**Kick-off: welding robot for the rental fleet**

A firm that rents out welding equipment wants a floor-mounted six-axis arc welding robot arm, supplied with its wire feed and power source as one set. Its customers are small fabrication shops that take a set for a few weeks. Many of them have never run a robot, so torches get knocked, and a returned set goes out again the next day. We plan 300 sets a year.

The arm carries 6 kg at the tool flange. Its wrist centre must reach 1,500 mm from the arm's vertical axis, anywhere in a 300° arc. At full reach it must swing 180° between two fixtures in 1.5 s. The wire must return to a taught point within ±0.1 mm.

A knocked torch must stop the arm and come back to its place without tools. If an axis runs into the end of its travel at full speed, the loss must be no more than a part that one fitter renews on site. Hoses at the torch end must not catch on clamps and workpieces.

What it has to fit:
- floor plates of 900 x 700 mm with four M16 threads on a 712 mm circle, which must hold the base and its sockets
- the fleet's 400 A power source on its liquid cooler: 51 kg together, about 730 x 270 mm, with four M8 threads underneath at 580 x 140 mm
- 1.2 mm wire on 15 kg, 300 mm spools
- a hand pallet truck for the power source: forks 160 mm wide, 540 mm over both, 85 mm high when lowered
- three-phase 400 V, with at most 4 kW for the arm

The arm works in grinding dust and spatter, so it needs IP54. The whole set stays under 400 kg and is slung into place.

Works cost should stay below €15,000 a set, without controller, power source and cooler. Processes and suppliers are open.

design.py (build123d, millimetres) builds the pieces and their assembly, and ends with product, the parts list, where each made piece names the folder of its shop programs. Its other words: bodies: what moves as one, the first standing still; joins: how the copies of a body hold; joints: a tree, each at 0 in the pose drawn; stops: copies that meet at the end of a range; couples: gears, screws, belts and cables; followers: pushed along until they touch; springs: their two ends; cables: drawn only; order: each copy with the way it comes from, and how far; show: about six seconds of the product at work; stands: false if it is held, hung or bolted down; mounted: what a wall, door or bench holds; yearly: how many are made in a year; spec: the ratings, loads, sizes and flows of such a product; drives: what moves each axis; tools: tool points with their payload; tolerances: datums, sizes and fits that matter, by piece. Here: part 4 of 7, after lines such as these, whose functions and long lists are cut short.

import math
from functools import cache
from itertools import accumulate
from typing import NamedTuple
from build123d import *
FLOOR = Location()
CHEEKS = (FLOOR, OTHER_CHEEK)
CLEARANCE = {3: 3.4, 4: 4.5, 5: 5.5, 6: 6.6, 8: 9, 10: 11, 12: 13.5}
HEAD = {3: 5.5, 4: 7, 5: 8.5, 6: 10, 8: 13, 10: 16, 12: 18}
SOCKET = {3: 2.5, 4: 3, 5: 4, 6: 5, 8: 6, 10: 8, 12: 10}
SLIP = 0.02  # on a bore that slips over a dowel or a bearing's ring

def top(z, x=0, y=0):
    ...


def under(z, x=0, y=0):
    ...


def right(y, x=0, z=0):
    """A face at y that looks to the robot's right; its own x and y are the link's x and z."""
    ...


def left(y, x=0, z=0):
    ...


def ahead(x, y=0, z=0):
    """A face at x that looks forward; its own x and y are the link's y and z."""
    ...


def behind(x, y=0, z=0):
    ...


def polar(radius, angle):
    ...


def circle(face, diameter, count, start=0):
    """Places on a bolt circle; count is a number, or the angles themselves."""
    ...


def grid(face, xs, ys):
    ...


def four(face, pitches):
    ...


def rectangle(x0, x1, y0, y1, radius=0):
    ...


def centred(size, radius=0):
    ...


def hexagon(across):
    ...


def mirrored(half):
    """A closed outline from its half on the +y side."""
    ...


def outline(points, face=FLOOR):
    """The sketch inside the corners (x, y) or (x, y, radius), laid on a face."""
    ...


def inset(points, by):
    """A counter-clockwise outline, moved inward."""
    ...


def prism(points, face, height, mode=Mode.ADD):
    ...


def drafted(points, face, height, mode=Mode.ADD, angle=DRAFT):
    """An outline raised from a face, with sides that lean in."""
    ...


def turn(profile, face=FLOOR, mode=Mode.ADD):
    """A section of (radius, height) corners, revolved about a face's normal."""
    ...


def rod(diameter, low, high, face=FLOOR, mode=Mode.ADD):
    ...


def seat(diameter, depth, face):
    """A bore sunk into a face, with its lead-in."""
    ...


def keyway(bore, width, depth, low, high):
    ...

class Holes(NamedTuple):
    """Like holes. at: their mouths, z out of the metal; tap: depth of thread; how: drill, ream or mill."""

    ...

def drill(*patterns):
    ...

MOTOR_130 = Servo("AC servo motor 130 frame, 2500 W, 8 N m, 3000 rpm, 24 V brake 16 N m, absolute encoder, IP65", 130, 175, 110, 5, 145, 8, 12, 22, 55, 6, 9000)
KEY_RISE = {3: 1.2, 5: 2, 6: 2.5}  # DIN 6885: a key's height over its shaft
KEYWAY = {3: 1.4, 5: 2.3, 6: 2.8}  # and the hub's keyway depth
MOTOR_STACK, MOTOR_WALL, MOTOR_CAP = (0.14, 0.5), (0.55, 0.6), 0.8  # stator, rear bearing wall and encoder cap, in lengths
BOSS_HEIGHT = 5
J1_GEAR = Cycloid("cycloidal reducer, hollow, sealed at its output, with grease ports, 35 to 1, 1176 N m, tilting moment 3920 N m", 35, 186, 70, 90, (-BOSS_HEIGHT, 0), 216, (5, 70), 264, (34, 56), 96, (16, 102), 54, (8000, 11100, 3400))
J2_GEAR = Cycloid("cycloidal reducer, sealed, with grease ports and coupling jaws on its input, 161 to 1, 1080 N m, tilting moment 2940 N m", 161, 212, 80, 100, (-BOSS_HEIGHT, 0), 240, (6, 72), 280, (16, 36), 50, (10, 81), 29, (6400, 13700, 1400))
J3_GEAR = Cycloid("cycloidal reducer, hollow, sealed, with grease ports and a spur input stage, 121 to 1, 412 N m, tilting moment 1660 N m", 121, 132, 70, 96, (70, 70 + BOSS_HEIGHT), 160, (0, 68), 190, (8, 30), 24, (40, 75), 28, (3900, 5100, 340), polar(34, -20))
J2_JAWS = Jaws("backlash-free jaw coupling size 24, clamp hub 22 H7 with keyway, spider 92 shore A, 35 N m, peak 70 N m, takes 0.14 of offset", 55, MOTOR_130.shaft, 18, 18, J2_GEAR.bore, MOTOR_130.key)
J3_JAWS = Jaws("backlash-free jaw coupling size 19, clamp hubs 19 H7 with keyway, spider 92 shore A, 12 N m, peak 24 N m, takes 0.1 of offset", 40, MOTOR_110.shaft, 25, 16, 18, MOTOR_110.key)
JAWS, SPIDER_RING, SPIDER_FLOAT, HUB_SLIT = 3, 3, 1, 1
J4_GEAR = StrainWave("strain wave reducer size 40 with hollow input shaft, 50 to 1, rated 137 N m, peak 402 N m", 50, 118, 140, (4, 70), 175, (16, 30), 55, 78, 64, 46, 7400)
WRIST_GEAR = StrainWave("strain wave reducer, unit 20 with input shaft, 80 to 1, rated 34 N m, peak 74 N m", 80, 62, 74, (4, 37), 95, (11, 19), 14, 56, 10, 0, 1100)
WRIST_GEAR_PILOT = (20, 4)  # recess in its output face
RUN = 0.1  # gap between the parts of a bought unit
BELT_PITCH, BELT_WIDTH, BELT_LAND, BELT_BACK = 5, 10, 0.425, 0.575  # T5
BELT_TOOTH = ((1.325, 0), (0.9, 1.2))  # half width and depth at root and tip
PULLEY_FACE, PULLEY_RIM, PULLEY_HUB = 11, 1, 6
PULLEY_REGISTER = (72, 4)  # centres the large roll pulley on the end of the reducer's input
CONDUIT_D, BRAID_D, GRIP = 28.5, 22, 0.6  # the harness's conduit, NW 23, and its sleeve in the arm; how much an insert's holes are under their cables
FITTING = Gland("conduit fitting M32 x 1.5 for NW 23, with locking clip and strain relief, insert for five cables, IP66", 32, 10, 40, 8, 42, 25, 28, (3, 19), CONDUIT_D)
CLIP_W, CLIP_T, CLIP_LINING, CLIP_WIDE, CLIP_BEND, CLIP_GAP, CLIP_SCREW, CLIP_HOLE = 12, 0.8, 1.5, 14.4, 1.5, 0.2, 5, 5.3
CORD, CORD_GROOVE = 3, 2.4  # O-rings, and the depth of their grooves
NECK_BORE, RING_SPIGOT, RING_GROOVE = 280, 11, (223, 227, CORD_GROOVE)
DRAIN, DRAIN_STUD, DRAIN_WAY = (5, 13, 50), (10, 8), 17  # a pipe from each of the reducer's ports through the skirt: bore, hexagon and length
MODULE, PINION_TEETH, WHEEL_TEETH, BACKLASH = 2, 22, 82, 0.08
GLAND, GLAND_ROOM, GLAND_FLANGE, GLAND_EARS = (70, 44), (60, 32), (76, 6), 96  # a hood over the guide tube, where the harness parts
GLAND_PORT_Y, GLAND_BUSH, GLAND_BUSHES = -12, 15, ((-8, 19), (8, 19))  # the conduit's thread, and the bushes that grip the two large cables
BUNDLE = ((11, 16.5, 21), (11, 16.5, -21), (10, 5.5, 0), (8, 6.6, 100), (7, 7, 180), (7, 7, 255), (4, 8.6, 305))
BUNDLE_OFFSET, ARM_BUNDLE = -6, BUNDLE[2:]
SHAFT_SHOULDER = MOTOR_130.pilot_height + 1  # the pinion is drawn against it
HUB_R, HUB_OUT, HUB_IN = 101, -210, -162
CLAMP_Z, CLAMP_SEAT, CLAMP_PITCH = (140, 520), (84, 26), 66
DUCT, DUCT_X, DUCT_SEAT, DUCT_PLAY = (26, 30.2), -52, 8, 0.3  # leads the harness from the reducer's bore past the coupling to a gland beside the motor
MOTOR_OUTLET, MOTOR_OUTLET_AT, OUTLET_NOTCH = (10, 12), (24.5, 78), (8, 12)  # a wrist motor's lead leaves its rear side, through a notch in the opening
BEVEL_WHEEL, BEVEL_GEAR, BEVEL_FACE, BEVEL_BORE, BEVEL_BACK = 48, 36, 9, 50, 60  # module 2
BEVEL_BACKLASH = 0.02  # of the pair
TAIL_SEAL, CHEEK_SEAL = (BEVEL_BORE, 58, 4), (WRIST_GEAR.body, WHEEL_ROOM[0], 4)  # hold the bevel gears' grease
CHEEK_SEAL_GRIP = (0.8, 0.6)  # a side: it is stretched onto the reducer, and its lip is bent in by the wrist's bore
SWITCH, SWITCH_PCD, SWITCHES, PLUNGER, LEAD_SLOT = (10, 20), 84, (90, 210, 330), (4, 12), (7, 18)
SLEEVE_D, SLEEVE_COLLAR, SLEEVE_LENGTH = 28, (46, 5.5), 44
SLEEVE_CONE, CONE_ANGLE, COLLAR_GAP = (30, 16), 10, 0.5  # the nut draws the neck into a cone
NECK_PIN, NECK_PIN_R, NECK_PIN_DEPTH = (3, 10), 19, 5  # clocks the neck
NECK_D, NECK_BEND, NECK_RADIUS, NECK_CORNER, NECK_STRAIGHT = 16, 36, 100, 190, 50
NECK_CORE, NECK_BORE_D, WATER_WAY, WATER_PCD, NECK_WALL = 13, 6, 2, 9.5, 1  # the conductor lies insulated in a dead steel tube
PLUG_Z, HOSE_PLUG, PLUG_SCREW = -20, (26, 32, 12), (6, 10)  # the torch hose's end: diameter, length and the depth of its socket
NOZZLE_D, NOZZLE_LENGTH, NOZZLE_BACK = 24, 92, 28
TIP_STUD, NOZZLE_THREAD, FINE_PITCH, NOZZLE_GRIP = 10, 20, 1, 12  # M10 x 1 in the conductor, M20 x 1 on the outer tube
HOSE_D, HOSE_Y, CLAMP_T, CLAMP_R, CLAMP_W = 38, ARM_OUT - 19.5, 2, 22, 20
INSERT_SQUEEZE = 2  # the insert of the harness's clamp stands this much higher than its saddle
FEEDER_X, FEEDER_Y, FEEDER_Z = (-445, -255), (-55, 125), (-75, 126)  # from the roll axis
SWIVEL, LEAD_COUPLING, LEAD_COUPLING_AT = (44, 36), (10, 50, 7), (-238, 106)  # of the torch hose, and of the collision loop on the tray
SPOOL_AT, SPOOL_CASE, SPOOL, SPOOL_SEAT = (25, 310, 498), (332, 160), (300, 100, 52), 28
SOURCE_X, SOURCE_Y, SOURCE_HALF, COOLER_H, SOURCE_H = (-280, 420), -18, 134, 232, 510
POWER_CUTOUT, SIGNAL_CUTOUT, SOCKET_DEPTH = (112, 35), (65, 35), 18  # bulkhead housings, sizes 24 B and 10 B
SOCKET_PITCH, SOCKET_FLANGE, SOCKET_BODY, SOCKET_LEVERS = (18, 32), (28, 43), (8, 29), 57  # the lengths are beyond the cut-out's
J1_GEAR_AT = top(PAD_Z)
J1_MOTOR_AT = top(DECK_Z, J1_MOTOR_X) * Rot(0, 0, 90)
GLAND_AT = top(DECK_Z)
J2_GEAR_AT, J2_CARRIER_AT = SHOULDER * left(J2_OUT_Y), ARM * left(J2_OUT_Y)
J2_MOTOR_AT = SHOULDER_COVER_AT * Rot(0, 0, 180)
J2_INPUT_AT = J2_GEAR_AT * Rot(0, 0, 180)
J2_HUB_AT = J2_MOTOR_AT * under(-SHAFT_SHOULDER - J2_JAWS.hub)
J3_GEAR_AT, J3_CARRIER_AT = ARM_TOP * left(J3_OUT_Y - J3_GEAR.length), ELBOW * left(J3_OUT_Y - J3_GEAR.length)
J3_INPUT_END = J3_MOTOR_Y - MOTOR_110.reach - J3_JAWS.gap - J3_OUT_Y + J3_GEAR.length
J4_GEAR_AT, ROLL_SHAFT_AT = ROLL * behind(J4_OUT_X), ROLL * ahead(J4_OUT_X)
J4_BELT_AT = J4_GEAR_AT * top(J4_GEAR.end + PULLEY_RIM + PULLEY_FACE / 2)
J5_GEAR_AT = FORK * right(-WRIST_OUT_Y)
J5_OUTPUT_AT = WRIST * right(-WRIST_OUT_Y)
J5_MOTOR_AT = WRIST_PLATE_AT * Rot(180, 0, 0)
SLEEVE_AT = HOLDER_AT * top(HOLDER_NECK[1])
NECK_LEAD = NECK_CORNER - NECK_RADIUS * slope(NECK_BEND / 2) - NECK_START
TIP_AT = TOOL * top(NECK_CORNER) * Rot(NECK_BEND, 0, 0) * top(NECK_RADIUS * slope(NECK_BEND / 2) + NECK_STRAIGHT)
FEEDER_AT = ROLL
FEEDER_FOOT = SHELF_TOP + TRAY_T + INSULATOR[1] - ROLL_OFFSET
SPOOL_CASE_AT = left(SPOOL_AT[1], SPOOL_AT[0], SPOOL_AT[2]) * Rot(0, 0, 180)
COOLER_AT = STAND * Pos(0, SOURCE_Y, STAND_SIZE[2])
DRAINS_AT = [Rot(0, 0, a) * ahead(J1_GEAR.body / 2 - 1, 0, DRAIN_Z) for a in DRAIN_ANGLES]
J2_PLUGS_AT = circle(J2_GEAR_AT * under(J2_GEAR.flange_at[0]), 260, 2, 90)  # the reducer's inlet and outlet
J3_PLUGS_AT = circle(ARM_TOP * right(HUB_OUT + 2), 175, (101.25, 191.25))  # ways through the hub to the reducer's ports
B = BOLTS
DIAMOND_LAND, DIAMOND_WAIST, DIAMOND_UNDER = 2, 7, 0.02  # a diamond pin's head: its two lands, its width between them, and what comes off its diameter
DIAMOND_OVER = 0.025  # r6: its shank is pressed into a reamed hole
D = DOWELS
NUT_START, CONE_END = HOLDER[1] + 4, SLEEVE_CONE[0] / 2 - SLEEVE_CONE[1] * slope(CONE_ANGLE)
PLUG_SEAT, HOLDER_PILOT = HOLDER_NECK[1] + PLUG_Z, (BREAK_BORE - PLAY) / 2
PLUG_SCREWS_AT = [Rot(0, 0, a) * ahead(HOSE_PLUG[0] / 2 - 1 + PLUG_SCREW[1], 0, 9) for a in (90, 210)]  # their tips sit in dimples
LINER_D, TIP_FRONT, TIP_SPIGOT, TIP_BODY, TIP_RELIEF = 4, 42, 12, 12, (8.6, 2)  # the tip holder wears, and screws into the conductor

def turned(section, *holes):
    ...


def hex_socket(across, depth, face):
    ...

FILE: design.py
@cache
def make_screw(standard, d, length):
    r, head = d / 2, HEAD[d] / 2
    shank = [(0, -length), (r - 0.1 * d, -length), (r, 0.1 * d - length), (r, 0)]
    high = {"ISO4762": d, "ISO7380": 0.55 * d, "ISO4026": 0}[standard]
    crown = {"ISO4762": [(head, 0), (head, 0.9 * d), (head - 0.1 * d, d)], "ISO7380": [(0.875 * d, 0), (0.875 * d, 0.1 * d), (0.7 * d, 0.42 * d, 0.6 * d), (0.4 * d, high)], "ISO4026": []}[standard]
    with BuildPart() as screw:
        turn([*shank, *crown, (0, high)])
        hex_socket({"ISO4762": SOCKET[d], "ISO7380": 0.625 * d, "ISO4026": r}[standard], 0.55 * high or r, top(high))
    return screw.part


def screws(name):
    bolts = B[name]
    return [at * make_screw(bolts.standard, bolts.d, bolts.length) for at in bolts.heads()]


@cache
def make_ring(bore, outside, height):
    """A washer, spacer or handle."""
    return turned(rectangle(bore / 2, outside / 2, 0, height))


@cache
def make_pin(d, length):
    """z = 0 is its leading end."""
    r, c = d / 2, 0.1 * d
    return turned([(0, 0), (r - c, 0), (r, c), (r, length - c), (r - c, length), (0, length)])


def make_diamond_pin(d, length, head):
    r, shank, c = (d - DIAMOND_UNDER) / 2, (d + DIAMOND_OVER) / 2, 0.1 * d
    half = [(-DIAMOND_WAIST / 2, 1), (-DIAMOND_LAND / 2, r), (DIAMOND_LAND / 2, r), (DIAMOND_WAIST / 2, 1)]
    with BuildPart() as pin:
        turn([(0, -head), (r, -head), (r, -c), (r - c, 0), (0, 0)], top(length))
        prism(mirrored(half), top(length), -head, Mode.INTERSECT)
        turn([(0, 0), (shank - c, 0), (shank, c), (shank, length - head), (0, length - head)])
    return pin.part


def dowels(name):
    pins = D[name]
    pin = make_diamond_pin(pins.d, pins.length, pins.proud) if pins.diamond else make_pin(pins.d, pins.length)
    return [at * top(pins.proud - pins.length) * pin for at in pins.at]


@cache
def make_pad(size, radius):
    with BuildPart() as pad:
        prism(centred(size, radius), FLOOR, size[2])
    return pad.part


def make_bearing_ring(size, outer):
    """The inner ring carries the row of balls or rollers."""
    bore, outside, width = size[0] / 2, size[1] / 2, size[2]
    pitch, ball = (bore + outside) / 2, (outside - bore) / 4
    with BuildPart() as ring:
        turn(rectangle(pitch + 0.6 * ball, outside, 0, width, 0.3) if outer else rectangle(bore, pitch - 0.6 * ball, 0, width, 0.3))
        with Locations(top(width / 2)):
            Torus(pitch, ball + 0.03 * outer, mode=Mode.SUBTRACT if outer else Mode.ADD)
    return ring.part


def make_lip_seal(size, over=0):
    """DIN 3760; z = 0 is its closed, outer side."""
    r, out, w = size[0] / 2, (size[1] + over) / 2, size[2]
    return turned([(r + 0.22 * w, 0), (out - 0.4, 0), (out, 0.8), (out, w - 0.8), (out - 0.4, w), (out - 2, w), (out - 2, 0.28 * w), (r + 0.36 * w, 0.28 * w), (r + 0.36 * w, 0.95 * w), (r + 0.2 * w, 0.95 * w), (r, 0.72 * w), (r + 0.2 * w, 0.28 * w)])


def make_cheek_seal():
    """Its lip is outside; z = 0 is its closed side."""
    r, out, w = CHEEK_SEAL[0] / 2 - CHEEK_SEAL_GRIP[0], CHEEK_SEAL[1] / 2 + CHEEK_SEAL_GRIP[1], CHEEK_SEAL[2]
    return turned([(r + 0.4, 0), (out - 1.2, 0), (out - 1, 0.28 * w), (out, 0.72 * w), (out - 1, 0.95 * w), (out - 2, 0.95 * w), (out - 2, 0.36 * w), (r + 4, 0.36 * w), (r + 4, w), (r + 0.4, w), (r, w - 0.8), (r, 0.8)])


WAIST_O_RING, TUBE_O_RING = ((bore - 2 * CORD_GROOVE - 0.2, CORD) for bore in (NECK_BORE, J1_GEAR.bore))


def make_o_ring(size):
    with BuildPart() as ring:
        Torus(sum(size) / 2, size[1] / 2)
    return ring.part


def in_bundle(radius, angle):
    """Where a cable lies as it leaves the guide tube."""
    u, v = polar(radius, angle)
    return -v, u + BUNDLE_OFFSET


def pierce(cables, low, high):
    """An insert's holes; cables: the diameter and place of each."""
    for d, place in cables:
        rod(d - GRIP, low, high, Pos(*place), Mode.SUBTRACT)


def laid_out(bundle):
    return [(d, polar(*place)) for d, *place in bundle]


def make_harness_gland():
    with BuildPart() as gland:
        rod(GLAND_FLANGE[0], 0, GLAND_FLANGE[1])
        prism(centred((16, GLAND_EARS + 16), 8), FLOOR, GLAND_FLANGE[1])
        turn([(0, 0), (GLAND[0] / 2, 0), (GLAND[0] / 2, GLAND[1], 2), (0, GLAND[1])])
        rod(GLAND_ROOM[0], 0, GLAND_ROOM[1], mode=Mode.SUBTRACT)
        for d, place in ((FITTING.thread, (0, GLAND_PORT_Y)), *((GLAND_BUSH, place) for place in GLAND_BUSHES)):
            rod(d, GLAND_ROOM[1], GLAND[1], Pos(*place), Mode.SUBTRACT)
        drill(B["Gland screw"].cleared(GLAND_AT))
    return gland.part


def make_gland(gland):
    (low, high), r, cap = gland.insert_at, gland.thread / 2, gland.across / 2 - 0.5
    with BuildPart() as body:
        turn([(0, -gland.reach), (r, -gland.reach), (r, 0), (cap, 0), (cap, gland.height, 3), (0, gland.height)])
        prism(hexagon(gland.across), FLOOR, gland.hexagon)
        rod(gland.bore, -gland.reach, gland.height, mode=Mode.SUBTRACT)
        rod(gland.insert, low, high, mode=Mode.SUBTRACT)
        rod(gland.mouth, high + 1, gland.height, mode=Mode.SUBTRACT)
    return body.part


def insert_at(gland):
    return top(sum(gland.insert_at) / 2)


def make_gland_insert(gland, cables):
    """z = 0 is its middle."""
    half = (gland.insert_at[1] - gland.insert_at[0]) / 2
    with BuildPart() as insert:
        rod(gland.insert, -half, half)
        pierce(cables, -half, half)
    return insert.part


def make_clamp_insert():
    """It fills the saddle, and its flat is squeezed against the base's roof."""
    with BuildPart() as insert:
        prism(mirrored([(-CLAMP_R - INSERT_SQUEEZE, CLAMP_R), (CLAMP_R, CLAMP_R, CLAMP_R)]), FLOOR, CLAMP_W)
        pierce([(d, in_bundle(*place)) for d, *place in BUNDLE], 0, CLAMP_W)
    return insert.part


def clip_eye(clip):
    """The middle of a P-clip's loop, with z along the cable."""
    return right(0, 0, clip.d / 2 + CLIP_LINING + CLIP_T)


def make_clip(clip):
    eye, end = clip_eye(clip).position.Z, clip.screw + CLIP_W / 2
    loop, bend, leg = eye - CLIP_T / 2, CLIP_BEND + CLIP_T / 2, 1.5 * CLIP_T + CLIP_GAP
    fall = math.degrees(math.asin((eye - leg - bend) / (loop + bend)))
    knee = polar(loop + bend, fall)[0]
    with BuildPart() as band:
        with BuildLine(Plane.XZ) as path:
            Line((end, CLIP_T / 2), (0, CLIP_T / 2))
            CenterArc((0, eye), loop, -90, -270 - fall)
            CenterArc((knee, leg + bend), bend, 180 - fall, 90 + fall)
            Line((knee, leg), (end, leg))
        sweep(outline(centred((CLIP_W, CLIP_T)), behind(end, 0, CLIP_T / 2)), path.line)
        rod(CLIP_HOLE, 0, eye, Pos(clip.screw, 0), Mode.SUBTRACT)
        fillet(band.edges().filter_by(Axis.Z).group_by(Axis.X)[-1], 0.4 * CLIP_W)
    return band.part


def make_clip_lining(clip):
    with BuildPart() as lining:
        with BuildSketch(Plane.YZ) as channel:
            with Locations((0, CLIP_LINING / 2)):
                Rectangle(CLIP_WIDE, CLIP_LINING + 2 * CLIP_T)
            with Locations((0, CLIP_T / 2)):
                Rectangle(CLIP_W + RUN, CLIP_T + RUN, mode=Mode.SUBTRACT)
            Rectangle(CLIP_W - 4, 2 * CLIP_T, mode=Mode.SUBTRACT)
        extrude(amount=clip.run)
        revolve(channel.sketch, Axis(clip_eye(clip).position, (0, 1, 0)), clip.arc)
        split(bisect_by=Plane.XY)
    return lining.part


@cache
def make_nut(d, across, height):
    with BuildPart() as nut:
        prism(hexagon(across), FLOOR, height)
        rod(d, 0, height, mode=Mode.SUBTRACT)
    return nut.part


def make_grease_plug():
    with BuildPart() as plug:
        turn([(0, -8), (4, -8), (4, 0), (6, 0), (6, 3), (0, 3)])
        hex_socket(4, 4, top(3))
    return plug.part


def make_drain_pipe():
    """z = 0 is its seat on the reducer."""
    bore, across, length = DRAIN
    with BuildPart() as pipe:
        prism(hexagon(across), FLOOR, length)
        rod(DRAIN_STUD[0], -DRAIN_STUD[1], 0)
        rod(bore, -DRAIN_STUD[1], length, mode=Mode.SUBTRACT)
        rod(8, length - 10, length, mode=Mode.SUBTRACT)
    return pipe.part


def make_hose_clamp():
    """Two-hole saddle; z = 0 is the underside of its feet."""
    r, foot = CLAMP_R, CLAMP_SEAT[0] / 2 - 1
    out = r + CLAMP_T
    section = [(-foot, 0), (-r, 0, 4), (-r, 2 * r, r), (r, 2 * r, r), (r, 0, 4), (foot, 0), (foot, CLAMP_T), (out, CLAMP_T, 2), (out, r + out, out), (-out, r + out, out), (-out, CLAMP_T, 2), (-foot, CLAMP_T)]
    with BuildPart() as clamp:
        prism(section, right(CLAMP_W / 2), CLAMP_W)
        drill(Holes(grid(top(CLAMP_T), (-CLAMP_PITCH / 2, CLAMP_PITCH / 2), (0,)), CLEARANCE[6], CLAMP_T, through=True))
    return clamp.part


# ================================================================ bought: motors
class MotorInside(NamedTuple):
    room: float
    rotor: float
    stack: tuple
    wall: tuple
    cap: float


def motor_inside(motor):
    along = lambda parts: tuple(round(part * motor.length) for part in parts)
    return MotorInside(round(0.86 * motor.side), round(0.52 * motor.side), along(MOTOR_STACK), along(MOTOR_WALL), round(MOTOR_CAP * motor.length))


def motor_section(side, notch):
    """A square with its corners cut back, for the screws."""
    h = side / 2
    return [tuple((Rot(0, 0, a) * Pos(*p)).position)[:2] for a in (0, 90, 180, 270) for p in ((h, notch - h), (h, h - notch), (h - 0.7 * notch, h - 0.7 * notch))]


def motor_holes(motor):
    return Holes(circle(under(0), motor.pcd, 2 if motor.tapped else 4, 45), motor.screw if motor.tapped else CLEARANCE[motor.screw], motor.flange, through=True)


def motor_socket(motor):
    """The mouth of its hybrid socket for power, brake and encoder; on the smallest motor, that of its lead's outlet."""
    if motor.tapped:
        return top(MOTOR_OUTLET_AT[1], -MOTOR_OUTLET_AT[0])
    return ahead(0.42 * motor.side + 22, 0, motor.length * (1 + MOTOR_CAP) / 2)


def make_motor_housing(motor):
    inside, h = motor_inside(motor), motor.side / 2
    with BuildPart() as housing:
        prism(rectangle(-h, h, -h, h, 0.06 * motor.side), FLOOR, motor.flange)
        prism(motor_section(motor.side, (0.08 if motor.tapped else 0.24) * motor.side), top(motor.flange), inside.cap - motor.flange)
        rod(motor.pilot, -motor.pilot_height, 0)
        if motor.tapped:
            r = MOTOR_OUTLET[0] / 2
            prism(mirrored([(-r, r, r), (r, r)]), motor_socket(motor), -MOTOR_OUTLET[1])
        if motor is MOTOR_130:
            for angle in (0, 90, 180, 270):
                for at in grid(Rot(0, 0, angle) * top(motor.flange + 6), (h,), (-24, 24)):
                    prism(centred((5, 4)), at, inside.cap - motor.flange - 6, Mode.SUBTRACT)
        rod(motor.shaft + 2 * RUN, -motor.pilot_height, inside.cap, mode=Mode.SUBTRACT)
        if motor is MOTOR_130:
            rod(motor.shaft + 3 + 2 * RUN, -motor.pilot_height, inside.stack[0], mode=Mode.SUBTRACT)
        rod(inside.room, inside.stack[0] - 4, inside.wall[0], mode=Mode.SUBTRACT)
        rod(inside.room, inside.wall[1], inside.cap, mode=Mode.SUBTRACT)
        drill(motor_holes(motor))
    return housing.part


def make_motor_stator(motor):
    inside = motor_inside(motor)
    return turned(rectangle(inside.rotor / 2 + 0.5, inside.room / 2, *inside.stack))


def make_motor_rotor(motor):
    inside, r = motor_inside(motor), motor.shaft / 2
    low, high, key = inside.stack[0] - 4 + RUN, inside.wall[0] - RUN, motor.key
    with BuildPart() as rotor:
        turn([(0, -motor.reach), (r - 0.5, -motor.reach), (r, 0.5 - motor.reach), (r, low), (r + 3, low), (r + 3, inside.stack[0]), (inside.rotor / 2, inside.stack[0]), (inside.rotor / 2, inside.stack[1]),
              (r + 3, inside.stack[1]), (r + 3, high), (r, high), (r, inside.cap + 6), (0, inside.cap + 6)])
        prism(rectangle(-key / 2, key / 2, 2 - motor.reach, -0.3 * motor.reach, key / 2), ahead(r - 1), 1 + KEY_RISE[key])
        if motor is MOTOR_130:
            rod(motor.shaft + 3, -SHAFT_SHOULDER, low)
            drill(B["Pinion screw"].sockets(J1_MOTOR_AT))
    return rotor.part


def make_motor_brake(motor):
    inside = motor_inside(motor)
    return turned(rectangle(motor.shaft / 2 + 0.3, inside.room / 2, inside.wall[1], inside.cap - 3))


def make_motor_encoder(motor):
    inside, side = motor_inside(motor), (1 if motor.tapped else 0.92) * motor.side
    with BuildPart() as encoder:
        drafted(motor_section(side, (0.08 if motor.tapped else 0.2) * side), top(inside.cap), motor.length - inside.cap - 3, angle=2)
        rod(0.66 * side, motor.length - 3, motor.length)
        rod(motor.shaft + 1, inside.cap, inside.cap + 7, mode=Mode.SUBTRACT)
        if not motor.tapped:
            rod(min(26, 0.15 * motor.length), -26, 0, motor_socket(motor))
    return encoder.part


# ================================================================ bought: reducers, belts, bevel gears
RACE, RACE_AT = 3, (0.45, 0.6)
CASE_BOLTS = {J1_GEAR: (J1_GEAR_AT, ["Waist ring screw"]), J2_GEAR: (J2_GEAR_AT, []), J3_GEAR: (J3_GEAR_AT, ["Arm hub screw"])}
CARRIER_BOLTS = {J1_GEAR: (J1_GEAR_AT, ["Base screw", "Guide tube screw"]), J2_GEAR: (J2_CARRIER_AT, ["Arm root screw", "Shoulder stop screw"]), J3_GEAR: (J3_CARRIER_AT, ["Elbow gear screw"])}
OUTPUT_BOLTS = {J4_GEAR: (J4_GEAR_AT, ["Roll shaft screw"]), WRIST_GEAR: (J5_OUTPUT_AT, ["Wrist body screw"])}
CARRIER_DOWELS = {J1_GEAR: ["Base dowel"], J2_GEAR: ["Arm root dowel", "Shoulder stop dowel"], J3_GEAR: ["Elbow gear dowel"]}
J1_PORTS = Holes([J1_GEAR_AT.inverse() * at for at in DRAINS_AT], DRAIN_STUD[0], (J1_GEAR.body - J1_GEAR.carrier) / 2, through=True)
J2_PORTS = Holes([J2_GEAR_AT.inverse() * at for at in J2_PLUGS_AT], 8, 11, through=True)
J3_PORTS = Holes([J3_GEAR_AT.inverse() * at * top(HUB_OUT + 2 - HUB_IN) for at in J3_PLUGS_AT], 5, 11)


def sockets(frame, names):
    return [B[name].sockets(frame) for name in names]


def threads(frame, names):
    return [entry for name in names for entry in B[name].threads(frame)]


def journal(diameter, low, high, gap=0):
    """The section of a part that turns in another, located by a ridge; with gap, that of its room."""
    r, (a, b) = diameter / 2 + gap, (round(low + part * (high - low)) for part in RACE_AT)
    return [(0, low - gap), (r, low - gap), (r, a - gap), (r + RACE, a - gap), (r + RACE, b + gap), (r, b + gap), (r, high + gap), (0, high + gap)]


def make_cycloid_case(gear):
    with BuildPart() as case:
        rod(gear.body, *gear.case)
        rod(gear.flange, *gear.flange_at)
        turn(journal(gear.carrier, 0, gear.length, RUN), mode=Mode.SUBTRACT)
        drill(*sockets(*CASE_BOLTS[gear]))
        if gear is J1_GEAR:
            drill(J1_PORTS, Holes([at * top(1) for at in J1_PORTS.at], DRAIN_WAY, 1, how="mill"))
        if gear is J2_GEAR:
            drill(B["Shoulder gear screw"].cleared(J2_GEAR_AT), J2_PORTS)
        if gear is J3_GEAR:
            drill(J3_PORTS)
    return case.part


def make_cycloid_carrier(gear):
    with BuildPart() as carrier:
        turn(journal(gear.carrier, 0, gear.length))
        rod(gear.boss, *gear.boss_at)
        turn(journal(gear.shaft, *gear.shaft_at, RUN), Pos(*gear.offset), Mode.SUBTRACT)
        if gear is J1_GEAR:
            seat(gear.bore, gear.length, under(-BOSS_HEIGHT))
        if gear is J3_GEAR:
            r, end = gear.bore / 2, gear.boss_at[1]
            turn([(0, -1), (r + 10, -1), (r + 10, 0), (r, 0, 8), (r, end), (0, end)], mode=Mode.SUBTRACT)
            seat(DUCT[1] + DUCT_PLAY, DUCT_SEAT, top(end))
        drill(*sockets(*CARRIER_BOLTS[gear]), *(D[name].sockets(CARRIER_BOLTS[gear][0]) for name in CARRIER_DOWELS[gear]))
    return carrier.part


def make_cycloid_input(gear):
    with BuildPart() as shaft:
        turn(journal(gear.shaft, *gear.shaft_at))
        if gear is J1_GEAR:
            rod(gear.bore + SLIP, *gear.shaft_at, mode=Mode.SUBTRACT)
            drill(B["Centre gear screw"].sockets(J1_GEAR_AT))
        if gear is J2_GEAR:  # the end of the motor's shaft runs clear in its bore
            face = J2_INPUT_AT.inverse() * J2_HUB_AT * under(J2_JAWS.gap) * Rot(0, 0, 180)
            rod(J2_JAWS.d, gear.shaft_at[1], face.position.Z)
            raise_jaws(J2_JAWS, face)
            rod(gear.bore, -J2_JAWS.hub, 0, face, Mode.SUBTRACT)
        if gear is J3_GEAR:
            key, shoulder = J3_JAWS.key, J3_INPUT_END - J3_JAWS.hub
            rod(gear.shaft, gear.shaft_at[1], shoulder)
            rod(J3_JAWS.bore, shoulder, J3_INPUT_END)
            prism(rectangle(-key / 2, key / 2, shoulder + 2, J3_INPUT_END - 2, key / 2), ahead(J3_JAWS.bore / 2 - 1), 1 + KEY_RISE[key])
    return shaft.part


def sectors(inner, outer, angles):
    """The jaws of a coupling, or its spider's arms: all are equally wide."""
    half = 90 / (2 * JAWS)
    with BuildSketch(mode=Mode.PRIVATE) as plan:
        add([outline([polar(1, a - half), polar(outer, a - half), polar(outer, a + half), polar(1, a + half)]) for a in angles])
        Circle(outer / 2, mode=Mode.INTERSECT)
        Circle(inner / 2, mode=Mode.SUBTRACT)
    return plan.sketch


def raise_jaws(jaws, face=FLOOR):
    plan = sectors(jaws.hole + 2 * SPIDER_RING + 1, jaws.d, [360 * k / JAWS for k in range(JAWS)])
    extrude(plan.moved(face), amount=jaws.gap - SPIDER_FLOAT, dir=Plane(face).z_dir)

def make_jaw_hub(jaws, bolts, at):
    with BuildPart() as hub:
        turn(rectangle((jaws.bore + SLIP) / 2, jaws.d / 2, -jaws.hub, 0))
        raise_jaws(jaws)
        keyway(jaws.bore, jaws.key, KEYWAY[jaws.key], -jaws.hub, jaws.gap)
        prism(rectangle(-jaws.d, 0, -HUB_SLIT / 2, HUB_SLIT / 2), FLOOR, -jaws.hub, Mode.SUBTRACT)
        drill(bolts.cleared(at), bolts.spot(at, jaws.d / 2, HEAD[bolts.d] + 0.5), bolts.tapped(at, jaws.d / 2))
    return hub.part


def make_spider(jaws):
    with BuildPart() as spider:
        turn(rectangle(jaws.hole / 2, jaws.hole / 2 + SPIDER_RING, 0, jaws.gap))
        arms = sectors(jaws.hole + SPIDER_RING, jaws.d, [180 * (k + 0.5) / JAWS for k in range(2 * JAWS)])
        extrude(arms.moved(top(SPIDER_FLOAT)), amount=jaws.gap - 2 * SPIDER_FLOAT, dir=(0, 0, 1))
    return spider.part


def wave_input(gear, gap=0):
    """Input shaft with its wave generator."""
    start, r = gear.flange_at[1] + 2, gear.shaft / 2 + gap
    wave, step = 0.36 * gear.body + gap, gear.case[1] - 10 * (gear.end_d > gear.shaft) - gap
    return [(0, 6 - gap), (r, 6 - gap), (r, start - gap), (wave, start - gap), (wave, start + 10 + gap), (r, start + 10 + gap), (r, step), (gear.end_d / 2 + gap, step), (gear.end_d / 2 + gap, gear.end), (0, gear.end)]


def make_wave_housing(gear):
    with BuildPart() as housing:
        rod(gear.body, *gear.case)
        rod(gear.flange, *gear.flange_at)
        turn(journal(gear.output, 0, gear.flange_at[1], RUN), mode=Mode.SUBTRACT)
        turn(wave_input(gear, RUN), mode=Mode.SUBTRACT)
        drill(B["Roll gear screw"].cleared(J4_GEAR_AT) if gear is J4_GEAR else B["Wrist gear screw"].cleared(J5_GEAR_AT))
    return housing.part


def make_wave_output(gear):
    with BuildPart() as output:
        turn(journal(gear.output, 0, gear.flange_at[1]))
        turn(wave_input(gear, RUN), mode=Mode.SUBTRACT)
        rod(gear.bore or WRIST_GEAR_PILOT[0], 0, gear.flange_at[1] if gear.bore else WRIST_GEAR_PILOT[1], mode=Mode.SUBTRACT)
        drill(*sockets(*OUTPUT_BOLTS[gear]))
        if gear is WRIST_GEAR:
            drill(D["Wrist dowel"].seats(J5_OUTPUT_AT))
    return output.part


def make_wave_input(gear):
    with BuildPart() as shaft:
        turn(wave_input(gear))
        if gear.bore:
            rod(gear.bore, 0, gear.end, mode=Mode.SUBTRACT)
            drill(B["Roll pulley screw"].sockets(J4_GEAR_AT))
        else:
            prism(rectangle(-1.5, 1.5, gear.case[1] + 2, gear.end - 2, 1.5), ahead(gear.end_d / 2 - 1), 1 + KEY_RISE[3])
    return shaft.part


def belt_point(belt, s, out):
    """The point s along the pitch line, from the start of the upper run, and out from it."""
    lean, big, small = math.degrees(belt.lean()), belt.radius(belt.driven), belt.radius(belt.driver)
    run, wrap, centre = belt.centres() * math.cos(belt.lean()), small * (math.pi - 2 * belt.lean()), Vector(belt.centres(), 0)
    s %= belt.teeth * BELT_PITCH
    if s < run:
        return Vector(polar(big + out, 90 - lean)) + Vector(polar(s, -lean))
    if s < run + wrap:
        return centre + Vector(polar(small + out, 90 - lean - math.degrees((s - run) / small)))
    if s < 2 * run + wrap:
        return centre + Vector(polar(small + out, lean - 90)) - Vector(polar(s - run - wrap, lean))
    return Vector(polar(big + out, lean - 90 - math.degrees((s - 2 * run - wrap) / big)))


def make_belt(belt):
    half = [(w, -BELT_LAND - depth) for w, depth in BELT_TOOTH]
    teeth = [belt_point(belt, k * BELT_PITCH + u, out) for k in range(belt.teeth) for u, out in [(-w, out) for w, out in half] + half[::-1]]
    run, wrap = belt.centres() * math.cos(belt.lean()), belt.radius(belt.driver) * (math.pi - 2 * belt.lean())
    back = [belt_point(belt, s, BELT_BACK) for s in (0, run, run + wrap / 2, run + wrap, 2 * run + wrap, (2 * run + wrap + belt.teeth * BELT_PITCH) / 2)]
    rim = Wire([Edge.make_line(*back[:2]), Edge.make_three_point_arc(*back[1:4]), Edge.make_line(*back[3:5]), Edge.make_three_point_arc(*back[4:], back[0])])
    with BuildPart() as loop:
        extrude(Face(rim, [Wire.make_polygon(teeth)]), amount=BELT_WIDTH / 2, both=True)
    return loop.part


PULLEY_HALF = PULLEY_FACE / 2 + PULLEY_RIM
PULLEY_SCREW = (3, 4)


def pulley_screw(bore):
    """The top of the set screw in a pulley's hub, a quarter turn from its key."""
    return left(bore / 2 + PULLEY_SCREW[1], 0, PULLEY_HALF + PULLEY_HUB / 2)


def make_pulley(teeth, bore, key=0, start=0, flanges=(1, -1)):
    """z = 0 is the middle of the teeth; a keyed one has its hub above, and a bolted one its register below."""
    pitch = teeth * BELT_PITCH / (2 * math.pi)
    half = [(math.degrees((w + 0.15) / pitch), pitch - BELT_LAND - 0.02 - 1.15 * depth) for w, depth in BELT_TOOTH]
    rim = [polar(r, start + 360 * k / teeth + a) for k in range(teeth) for a, r in [(-a, r) for a, r in half] + half[::-1]]
    with BuildPart() as pulley:
        prism(rim, top(-PULLEY_FACE / 2), PULLEY_FACE)
        for side in flanges:
            rod(round(2 * pitch + 3), side * PULLEY_FACE / 2, side * PULLEY_HALF)
        if key:
            rod(bore + 2 * PULLEY_SCREW[1] + 2, PULLEY_HALF, PULLEY_HALF + PULLEY_HUB)
            keyway(bore, key, KEYWAY[key], -PULLEY_HALF, PULLEY_HALF + PULLEY_HUB)
            rod(PULLEY_SCREW[0], -PULLEY_SCREW[1] - 1, 2, pulley_screw(bore), Mode.SUBTRACT)
        else:
            turn(rectangle((J4_GEAR.end_d + SLIP) / 2, PULLEY_REGISTER[0] / 2, -PULLEY_HALF - PULLEY_REGISTER[1], -PULLEY_HALF))
            drill(B["Roll pulley screw"].cleared(J4_BELT_AT))
        rod(bore + 0.02, -PULLEY_HALF, PULLEY_HALF + PULLEY_HUB, mode=Mode.SUBTRACT)
    return pulley.part


def make_bevel_gear(teeth, mate, back, start):
    """Straight bevel gear with its apex at the origin and its hub's end at z = back."""
    cone, r, z = math.atan2(teeth, mate), MODULE * teeth / 2, MODULE * mate / 2
    inner, virtual = 1 - BEVEL_FACE / math.hypot(r, z), r / math.cos(cone)
    heel = lambda out: (r + out * math.cos(cone), z - out * math.sin(cone))
    involute = lambda at: math.tan(a := math.acos(min(virtual * math.cos(math.radians(20)) / at, 1))) - a
    half = lambda out: (virtual + out) * ((math.pi * MODULE / 2 - BEVEL_BACKLASH / 2) / (2 * virtual) + involute(virtual) - involute(virtual + out))
    flank = [Vector(heel(out)[0], half(out), heel(out)[1]) for out in (-1.5 * MODULE, -0.5 * MODULE, 0.25 * MODULE, MODULE)]
    section = flank + [Vector(p.X, -p.Y, p.Z) for p in flank[::-1]]
    tooth = Solid.make_loft([Wire.make_polygon([p * size for p in section]) for size in (0.999, inner + 0.001)], ruled=True)
    root, skirt = heel(-1.25 * MODULE), heel(-2 * MODULE)
    with BuildPart() as gear:
        turn([(BEVEL_BORE / 2, inner * root[1]), (inner * root[0], inner * root[1]), root, skirt, (skirt[0] - 1, back), (BEVEL_BORE / 2, back)])
        add([tooth.moved(Rot(0, 0, start + 360 * k / teeth)) for k in range(teeth)])
    return gear.part


# ================================================================ bought: electrics and welding equipment
def make_panel_socket(cutout):
    """Rectangular heavy-duty socket with its two levers; z = 0 is the panel's outer face."""
    (w, h), bolts, high = cutout, B["Socket screw"], SOCKET_BODY[1]
    with BuildPart() as socket:
        prism(centred((w + SOCKET_FLANGE[0], SOCKET_FLANGE[1]), 4), FLOOR, bolts.grip)
        prism(centred((w + SOCKET_BODY[0], SOCKET_FLANGE[1]), 4), FLOOR, high)
        prism(centred((w - 3, h - 1), 3), FLOOR, -SOCKET_DEPTH)
        for at in grid(FLOOR, (8 - w / 2, w / 2 - 8), (0,)):
            prism(centred((16, SOCKET_LEVERS), 3), at * top(12), high + 2)
        prism(centred((w + SOCKET_BODY[0], SOCKET_FLANGE[1] + 4)), top(high), 20, Mode.SUBTRACT)
        prism(centred(cutout, 2), top(high), -12, Mode.SUBTRACT)
        drill(Holes(four(top(bolts.grip), (w + SOCKET_PITCH[0], SOCKET_PITCH[1])), CLEARANCE[bolts.d], bolts.grip, through=True))
    return socket.part


def make_lead_socket():
    return turned([(0, -12), (8, -12), (8, 0), (10, 0), (10, 4), (7.5, 4), (7.5, 14), (0, 14)])


def make_collision_switch():
    return turned([(0, 0), (SWITCH[0] / 2, 0), (SWITCH[0] / 2, SWITCH[1]), (PLUNGER[0] / 2 + 0.05, SWITCH[1]), (PLUNGER[0] / 2 + 0.05, SWITCH[1] - PLUNGER[1]), (0, SWITCH[1] - PLUNGER[1])])


CONTACT_TIP, TIP_SCREW = 28, 8  # overall, and its thread
CONDUCTOR_BACK, TUBE_END, WATER_END = PLUG_Z - HOSE_PLUG[2], -4, -17  # the last two from the neck's front end
NECK_FRONT_AT = SLEEVE_AT.inverse() * TIP_AT


def make_contact_tip():
    return turned([(0.7, -TIP_SCREW), (3, -TIP_SCREW), (3, 0), (4, 0), (4, CONTACT_TIP - TIP_SCREW - 6), (2.5, CONTACT_TIP - TIP_SCREW), (0.7, CONTACT_TIP - TIP_SCREW)])


def along_neck(d, back, front=0, x=0, mode=Mode.ADD):
    """A round that follows the neck's bend."""
    with BuildLine(Plane.YZ.offset(x), mode=Mode.PRIVATE):
        lead = Line((0, back), (0, NECK_LEAD))
        bend = JernArc(lead @ 1, (0, 0, 1), NECK_RADIUS, NECK_BEND)
    path = Wire([lead.edge(), bend.edge(), Edge.make_line(bend @ 1, bend @ 1 + (bend % 1) * (NECK_STRAIGHT + front))])
    sweep(Face(Wire.make_circle(d / 2)).moved(top(back, x)), path, mode=mode)


def make_torch_neck():
    """The dead outer tube, with the collar that the nozzle screws on."""
    with BuildPart() as neck:
        along_neck(NECK_D, -SLEEVE_CONE[1], TUBE_END)
        turn([(0, -3), (NOZZLE_D / 2 - 1, -3), (NOZZLE_D / 2 - 1, 0), (NOZZLE_THREAD / 2, 0), (NOZZLE_THREAD / 2, NOZZLE_GRIP), (0, NOZZLE_GRIP)], NECK_FRONT_AT * top(-NOZZLE_BACK))
        along_neck(NECK_D - 2 * NECK_WALL, -SLEEVE_CONE[1], TUBE_END, mode=Mode.SUBTRACT)
    return neck.part


def make_neck_insulation():
    with BuildPart() as sleeve:
        along_neck(NECK_D - 2 * NECK_WALL, PLUG_Z)
        along_neck(NECK_CORE, PLUG_Z, mode=Mode.SUBTRACT)
    return sleeve.part


def make_neck_conductor():
    """Wire and gas pass down the middle; coolant runs out along one side, round the front end, and back along the other."""
    with BuildPart() as conductor:
        along_neck(NECK_CORE, CONDUCTOR_BACK)
        along_neck(NECK_BORE_D, CONDUCTOR_BACK, mode=Mode.SUBTRACT)
        for side in (1, -1):
            along_neck(WATER_WAY, CONDUCTOR_BACK, WATER_END - 1, side * WATER_PCD / 2, Mode.SUBTRACT)
        turn(rectangle((WATER_PCD - WATER_WAY) / 2 - 0.1, (WATER_PCD + WATER_WAY) / 2 + 0.1, WATER_END - 4, WATER_END), NECK_FRONT_AT, Mode.SUBTRACT)
        rod(TIP_STUD, -TIP_SPIGOT - 2, 0, NECK_FRONT_AT, Mode.SUBTRACT)
    return conductor.part


def make_neck_sleeve():
    r, (collar, high) = NECK_D / 2, SLEEVE_COLLAR
    return turned([(r, -SLEEVE_CONE[1]), (CONE_END, -SLEEVE_CONE[1]), (SLEEVE_CONE[0] / 2, 0), (SLEEVE_CONE[0] / 2, COLLAR_GAP), (collar / 2, COLLAR_GAP), (collar / 2, high), (SLEEVE_D / 2, high),
                   (SLEEVE_D / 2, SLEEVE_LENGTH - 10), (r + 2, SLEEVE_LENGTH), (r, SLEEVE_LENGTH)], Holes([top(high, NECK_PIN_R)], NECK_PIN[0] + SLIP / 2, high, through=True))


def make_hose_plug():
    """The torch hose's front end: it takes the conductor in a sprung contact, and seals its ways. z = 0 is its mouth."""
    d, length, depth = HOSE_PLUG
    dimples = Holes([top(-PLUG_SEAT) * at * top(2 - PLUG_SCREW[1]) for at in PLUG_SCREWS_AT], PLUG_SCREW[0] + 0.2, 2, how="mill")
    water = Holes(circle(top(-depth), WATER_PCD, 2), WATER_WAY, length - depth, through=True)
    return turned([(NECK_BORE_D / 2, -length), (d / 2, -length), (d / 2, -0.5), (d / 2 - 0.5, 0), (NECK_CORE / 2 + 0.02, 0), (NECK_CORE / 2 + 0.02, -depth), (NECK_BORE_D / 2, -depth)], dimples, water)


FEEDER_WALL, FEEDER_WINDOW, FEEDER_ROLLS = 4, (-392, -318, 70, -38), (-375, -335)
FEEDER_INLET, INLET_D, INLET_SHANK, INLET_SPOUT = (-150, 18, -98), 46, 32, (42, 40)  # the hose pack plugs into a rigid elbow, low behind the roll cover
INLET_RISE, INLET_RAKE, INLET_DROP = 55, 15, 60  # it points up and back, and hangs on a leg under the feeder's front
INLET_AT, SPOUT_AIM = FEEDER_AT * Pos(*FEEDER_INLET) * right(0) * Rot(-INLET_RISE, 0, 0), Rot(0, -INLET_RAKE, 0)
FEEDER_SEAMS, FEEDER_PANEL = (rectangle(-432, -310, -43, -41), rectangle(-312, -310, -43, 76)), rectangle(-392, -340, -68, -48, 4)
FEEDER_SCREWS = ((-420, -32), (-420, 56), (-302, -32), (-302, 56))


def feeder_section(by):
    (y0, y1), (z0, z1) = FEEDER_Y, FEEDER_Z
    return inset([(y0, z0, 30), (y1, z0, 30), (y1, z1 - 50, 50), (y1 - 36, z1, 50), (y0 + 36, z1, 50), (y0, z1 - 50, 50)], by)


@cache
def feeder_shell():
    rear, front = FEEDER_X
    with BuildPart() as shell:
        for wall, mode in ((0, Mode.ADD), (FEEDER_WALL, Mode.SUBTRACT)):
            rows = ((rear + wall, 14), (rear + 14 + wall, 0), (front - 38, 0), (front - 22, 6), (front, 22))
            loft([outline(feeder_section(by + wall), ahead(x)) for x, by in rows], ruled=True, mode=mode)
    return shell.part


def feeder_window_room():
    x0, x1, y, z = FEEDER_WINDOW
    return Solid.extrude(outline(rectangle(x0, x1, z, FEEDER_Z[1] + 20, 12), right(y)), (0, -200, 0))


def make_feeder_housing():
    with BuildPart() as housing:
        add(feeder_shell())
        add(feeder_window_room(), mode=Mode.SUBTRACT)
        prism(rectangle(FEEDER_X[0] + 18, FEEDER_X[1] - 18, FEEDER_Y[0] + 22, FEEDER_Y[1] - 22, 10), top(FEEDER_FOOT), FEEDER_Z[0] + FEEDER_WALL - FEEDER_FOOT)
        rod(20, -14, 2, ahead(FEEDER_X[0]))
        turn([(0, -1), (16, -1), (16, 4), (12, 4), (11, 1.5), (0, 1.5)], right(FEEDER_Y[0], -411, -8))
        for seam in FEEDER_SEAMS:
            prism(seam, right(FEEDER_Y[0] + 1.5), 4, Mode.SUBTRACT)
        prism(FEEDER_PANEL, right(FEEDER_Y[0] + 12), 13)
        prism(inset(FEEDER_PANEL, 3), right(FEEDER_Y[0]), 2, Mode.SUBTRACT)
        add([make_panel_screw().moved(right(FEEDER_Y[0], *place)) for place in FEEDER_SCREWS])
        drill(B["Feeder screw"].sockets(FEEDER_AT))
    return housing.part


def make_feeder_window():
    with BuildPart() as window:
        add(feeder_shell())
        add(feeder_window_room(), mode=Mode.INTERSECT)
    return window.part


def make_feeder_front():
    x, y, z = FEEDER_INLET
    with BuildPart() as front:
        drafted(feeder_section(22), ahead(FEEDER_X[1]), 10, angle=35)
        rod(42, 0, 34, ahead(FEEDER_X[1]))
        leg = ahead(FEEDER_X[1] + 4, y, z)
        prism(rectangle(-INLET_D / 2, INLET_D / 2, -INLET_D / 2, INLET_DROP, 8), leg, INLET_SHANK)
        prism(centred((INLET_D, INLET_D), 8), leg, x - INLET_SHANK - leg.position.X)
    return front.part


def make_feeder_inlet():
    """Its shank lies along x; the spout takes the hose pack."""
    with BuildPart() as inlet:
        turn([(0, -INLET_SHANK), (INLET_D / 2, -INLET_SHANK), (INLET_D / 2, INLET_D / 2, 1.5), (0, INLET_D / 2)], ahead(0))
        rod(INLET_SPOUT[0], 0, INLET_SPOUT[1], SPOUT_AIM)
    return inlet.part


def make_hose_swivel():
    """Passes current, gas, coolant and wire into the torch hose, and lets it turn."""
    r, length = SWIVEL[0] / 2, SWIVEL[1]
    return turned([(0, 0), (r, 0), (r, length - 12), (15, length - 6), (15, length), (0, length)])


def make_lead_coupling(size):
    """Plug and socket in a clip; z = 0 is the clip's foot."""
    d, length, height = size
    with BuildPart() as coupling:
        rod(d, 0, length, ahead(0, 0, height))
        prism(centred((20, 20), 2), Pos(length / 2, 0), height - 2)
    return coupling.part


def make_feeder_drive():
    """Plate, gearmotor and four rolls, with the wire on the x axis."""
    with BuildPart() as drive:
        prism(rectangle(-410, -300, FEEDER_Z[0] + FEEDER_WALL, 50, 4), right(22), 10)
        rod(62, 22, 112, left(0, sum(FEEDER_ROLLS) / 2, -10))
        for at in grid(right(12), FEEDER_ROLLS, (-19, 19)):
            turn([(0, 0), (6, 0), (6, 6), (18.5, 6), (18.5, 18), (6, 18), (6, 24), (0, 24)], at)
    return drive.part


CASE_R, CASE_SEAM, CASE_WALL, CASE_SLOT = SPOOL_CASE[0] / 2, SPOOL_CASE[1] / 2, 3, rectangle(-70, 20, 28, 128, 8)
POST_X, POST_TOP, POST_ARM = 18, 226, (203, 140)
CASE_LATCH = rectangle(-34, -18, 22, 118, 3)
SPOOL_HUB, SPOOL_NUT = SPOOL[2] - 0.5, (80, 12)
COUPLER = (14, 76)  # quick coupling of the conduit, along its axis
CONDUIT_START = Location(Plane((POST_X + 6, POST_ARM[0] + 4, CASE_SEAM), z_dir=(0.6, 0.8, 0)))


def spool_shell(wall):
    r, top_face = CASE_R - wall, SPOOL_CASE[1] - wall
    return [(0, wall), (r - 22, wall, 8), (r - 3, wall + 18, 14), (r, CASE_SEAM), (r - 3, top_face - 18, 14), (r - 22, top_face, 8), (0, top_face)]


def spool_half(low, high):
    turn(spool_shell(0))
    turn(spool_shell(CASE_WALL), mode=Mode.SUBTRACT)
    turn([(CASE_R - 1, CASE_SEAM - 1), (CASE_R + 1, CASE_SEAM - 1), (CASE_R + 1, CASE_SEAM + 1), (CASE_R - 1, CASE_SEAM + 1)], mode=Mode.SUBTRACT)
    prism(CASE_SLOT, right(CASE_R + 1), 30, Mode.SUBTRACT)
    rod(2 * CASE_R + 2, low, high, mode=Mode.INTERSECT)


def make_spool_case():
    """With its braked hub and the post that holds the conduit."""
    with BuildPart() as case:
        spool_half(0, CASE_SEAM)
        turn([(0, 0), (70, 0), (70, SPOOL_SEAT), (SPOOL_HUB / 2, SPOOL_SEAT), (SPOOL_HUB / 2, SPOOL_SEAT + SPOOL[1] + SPOOL_NUT[1]), (0, SPOOL_SEAT + SPOOL[1] + SPOOL_NUT[1])])
        prism([(-70, 56), (70, 56), (70, 120, 10), (30, 150, 10), (20, POST_TOP, 4), (-20, POST_TOP, 4), (-30, 150, 10), (-70, 120, 10)], top(-24, POST_X), 25)
        prism(rectangle(-16, 16, POST_ARM[0] - 9, POST_ARM[0] + 9, 5), top(0, POST_X), POST_ARM[1])
        rod(16, -24, COUPLER[0], CONDUIT_START)
        prism(CASE_LATCH, right(CASE_R - 3), 7)
        drill(B["Spool case screw"].sockets(SPOOL_CASE_AT))
    return case.part


def make_conduit_coupling():
    low, high = COUPLER
    return turned([(0, low), (6, low), (6, low + 10), (9, low + 12), (9, low + 30), (7, low + 32), (7, high - 12), (8, high - 12), (8, high), (0, high)])


def make_spool_lid():
    with BuildPart() as lid:
        spool_half(CASE_SEAM, SPOOL_CASE[1])
    return lid.part


def make_wire_spool():
    """EN ISO 544, S 300."""
    r, w, bore = SPOOL[0] / 2, SPOOL[1], SPOOL[2] / 2
    return turned([(bore, 0), (r, 0), (r, 4), (r - 10, 4), (r - 10, w - 4), (r, w - 4), (r, w), (bore, w)])


SOURCE_SIDE = [(SOURCE_X[0], 6, 6), (398, 6, 6), (406, 24), (406, 228), (428, 244), (446, 314), (442, 332), (370, 466), (338, SOURCE_H, 10), (290, SOURCE_H, 10), (262, 476), (SOURCE_X[0], 476, 6)]
SOURCE_END = [(-SOURCE_HALF, 0), (SOURCE_HALF, 0), (SOURCE_HALF, 408), (114, 446), (104, SOURCE_H), (-104, SOURCE_H), (-114, 446), (-SOURCE_HALF, 408)]
SOURCE_PLAN = mirrored([(SOURCE_X[0], SOURCE_HALF, 14), (390, SOURCE_HALF, 20), (446, 122)])
SOURCE_PANEL, COOLER_PANEL, PANEL_T = rectangle(-258, 338, 14, 407, 4), rectangle(-250, 348, 7, 208, 4), 2
SOURCE_RAIL, HANDLE = [(SOURCE_X[0] + 3, 440), (60, 440), (60, 484), (30, SOURCE_H + 10, 16), (-110, SOURCE_H + 14, 900), (SOURCE_X[0] + 3, 502, 10)], (22, 90, 496)
LOUVRES, LOUVRE_PITCH, SOURCE_FEET = 8, 24, ((-230, 350), (-100, 100))


def sloping_face(low, high):
    """The front between two corners of the side view: x across, y up the slope."""
    a, b = Vector(low[0], 0, low[1]), Vector(high[0], 0, high[1])
    return Location(Plane(a, (0, 1, 0), Vector(0, 1, 0).cross(b - a)))


CONTROL_FACE, SOCKET_FACE = sloping_face(*SOURCE_SIDE[6:8]), sloping_face(*SOURCE_SIDE[4:6])
CONTROL_PANEL, DISPLAY, SOCKET_PANEL, FRONT_SINK = rectangle(-104, 104, 6, 59, 4), rectangle(-104, 104, 61, 148, 4), rectangle(-104, 104, 2, 66, 10), 6
VISOR_FACE, VISOR, RAIL_HOLES = sloping_face(*SOURCE_SIDE[7:9]), [(-102, 1, 6), (102, 1, 6), (102, 40, 6), (0, 66, 330), (-102, 40, 6)], (-170, 4)
BEZEL_X, BEZEL_SEAM, LOUVRE_BOW, KNOB_FLUTES = 352, 1.5, 6, 12
PANEL_SCREWS = [*grid(right(-SOURCE_HALF), (-200, 40, 280), (26,)), *grid(left(SOURCE_HALF), (-200, 40, 280), (-26,))]


def side_recesses(panel):
    for face in (right(PANEL_T - SOURCE_HALF), right(SOURCE_HALF)):
        prism(panel, face, PANEL_T, Mode.SUBTRACT)
        prism(rectangle(BEZEL_X, BEZEL_X + BEZEL_SEAM, 0, SOURCE_H), face, PANEL_T, Mode.SUBTRACT)


def make_source_case():
    with BuildPart() as case:
        prism(SOURCE_SIDE, right(SOURCE_HALF), 2 * SOURCE_HALF)
        prism(SOURCE_END, ahead(SOURCE_X[0]), 800, Mode.INTERSECT)
        prism(SOURCE_PLAN, FLOOR, SOURCE_H, Mode.INTERSECT)
        for y in (HANDLE[1], -HANDLE[1]):
            prism(SOURCE_RAIL, right(y + 14), 28)
            prism(rectangle(300, 340, SOURCE_H - 6, SOURCE_H + 9, 5), right(y + 12), 24)
            rod(HANDLE[0], 30, 290, ahead(0, y, HANDLE[2]), Mode.SUBTRACT)
            for x in RAIL_HOLES:
                rod(14, 0, 30, right(y + 15, x, 486), Mode.SUBTRACT)
        prism(VISOR, VISOR_FACE * top(-14), 19)
        side_recesses(SOURCE_PANEL)
        for plan, face in ((CONTROL_PANEL, CONTROL_FACE), (DISPLAY, CONTROL_FACE), (SOCKET_PANEL, SOCKET_FACE)):
            prism(plan, face * top(-FRONT_SINK), FRONT_SINK + 1, Mode.SUBTRACT)
        for k in range(LOUVRES):
            z = 34 + k * LOUVRE_PITCH
            prism([(-62, z), (0, z - LOUVRE_BOW, 500), (62, z), (80, z + 15), (0, z + 15 - LOUVRE_BOW, 900), (-80, z + 15)], ahead(392), 20, Mode.SUBTRACT)
            for side in (1, -1):
                prism([(side * 78, z - 2), (side * 116, z - 2), (side * 116, z + 16), (side * 100, z + 16)], ahead(392), 20, Mode.SUBTRACT)
        for at in grid(FLOOR, *SOURCE_FEET):
            rod(40, -4, 6, at)
    return case.part


def make_side_panel(plan):
    with BuildPart() as panel:
        prism(plan, FLOOR, PANEL_T)
    return panel.part


def make_panel_screw():
    with BuildPart() as head:
        turn([(0, 0), (5, 0), (4.5, 2.5, 1.5), (0, 2.5)])
        hex_socket(3, 1.5, top(2.5))
    return head.part


def make_control_panel():
    with BuildPart() as panel:
        prism(CONTROL_PANEL, top(-FRONT_SINK), 4)
        turn([(0, -2), (20, -2), (18, 14, 3), (0, 14)], top(0, 0, 36))
        for at in circle(top(0, 0, 36), 42, KNOB_FLUTES):
            rod(7, 0, 14, at, Mode.SUBTRACT)
        for at in grid(FLOOR, (-88, 88), (16,)) + grid(FLOOR, (78,), (32, 47)):
            rod(10, -2, 0, at)
        prism(centred((40, 12), 3), top(-2, -72, 38), 2)
    return panel.part


def make_display():
    with BuildPart() as display:
        prism(DISPLAY, top(-FRONT_SINK), 4)
        prism(rectangle(-78, 62, 68, 140, 2), top(-3), 1, Mode.SUBTRACT)
    return display.part


def make_socket_panel():
    with BuildPart() as panel:
        prism(SOCKET_PANEL, top(-FRONT_SINK), 3)
        for at in grid(FLOOR, (-78, 78), (34,)):
            turn([(7, -3), (22, -3), (20, 6), (7, 6)], at)
        for at in grid(FLOOR, (-26, 26), (42,)):
            rod(26, -3, -1.5, at)
        prism(centred((12, 10), 2), top(-3, -26, 12), 3)
    return panel.part


COOLER_SIDE = [(SOURCE_X[0] + 8, 0, 6), (406, 0, 6), (412, 20), (420, 176), (408, COOLER_H, 6), (SOURCE_X[0] + 8, COOLER_H, 6)]
COOLER_FACE, SIGHT_GLASS = sloping_face(*COOLER_SIDE[3:5]), rectangle(17, 29, 36, 160, 5)
FILLER_AT, COOLANT_AT = COOLER_FACE * Pos(23, 24), grid(COOLER_FACE, (-78, -42), (24,))
COOLANT_AT += grid(behind(SOURCE_X[0] + 8), (40, 100), (-170,))  # flow and return of the hose pack
COOLER_FRONT, COOLER_FACET = sloping_face(*COOLER_SIDE[2:4]), [(-106, 8), (106, 8), (64, 150), (-64, 150)]


def make_cooler_case():
    with BuildPart() as case:
        prism(COOLER_SIDE, right(SOURCE_HALF), 2 * SOURCE_HALF)
        prism(mirrored([(SOURCE_X[0] + 8, SOURCE_HALF, 14), (392, SOURCE_HALF, 20), (421, 116)]), FLOOR, COOLER_H, Mode.INTERSECT)
        side_recesses(COOLER_PANEL)
        drafted(COOLER_FACET, COOLER_FRONT * top(-1), 4, angle=60)
        prism(SIGHT_GLASS, ahead(406), 20, Mode.SUBTRACT)
        for at in grid(top(COOLER_H), *SOURCE_FEET):
            rod(41, -4, 0, at, Mode.SUBTRACT)
        drill(B["Cooler screw"].sockets(COOLER_AT), Holes(grid(ahead(420), (-84, 0, 84), (18,)), 10, 14, how="mill"))
    return case.part


def make_sight_glass():
    with BuildPart() as glass:
        prism(SIGHT_GLASS, FLOOR, 6)
    return glass.part


def make_filler_cap():
    with BuildPart() as cap:
        rod(48, 0, 8)
        drafted([(*polar(31, 45 * k), 5) for k in range(8)], top(8), 22, angle=6)
    return cap.part


# ================================================================ assembly
MAIN_MOTORS_AT = (J1_MOTOR_AT, J2_MOTOR_AT)
WRIST_MOTORS_AT = [cheek * J5_MOTOR_AT for cheek in CHEEKS]
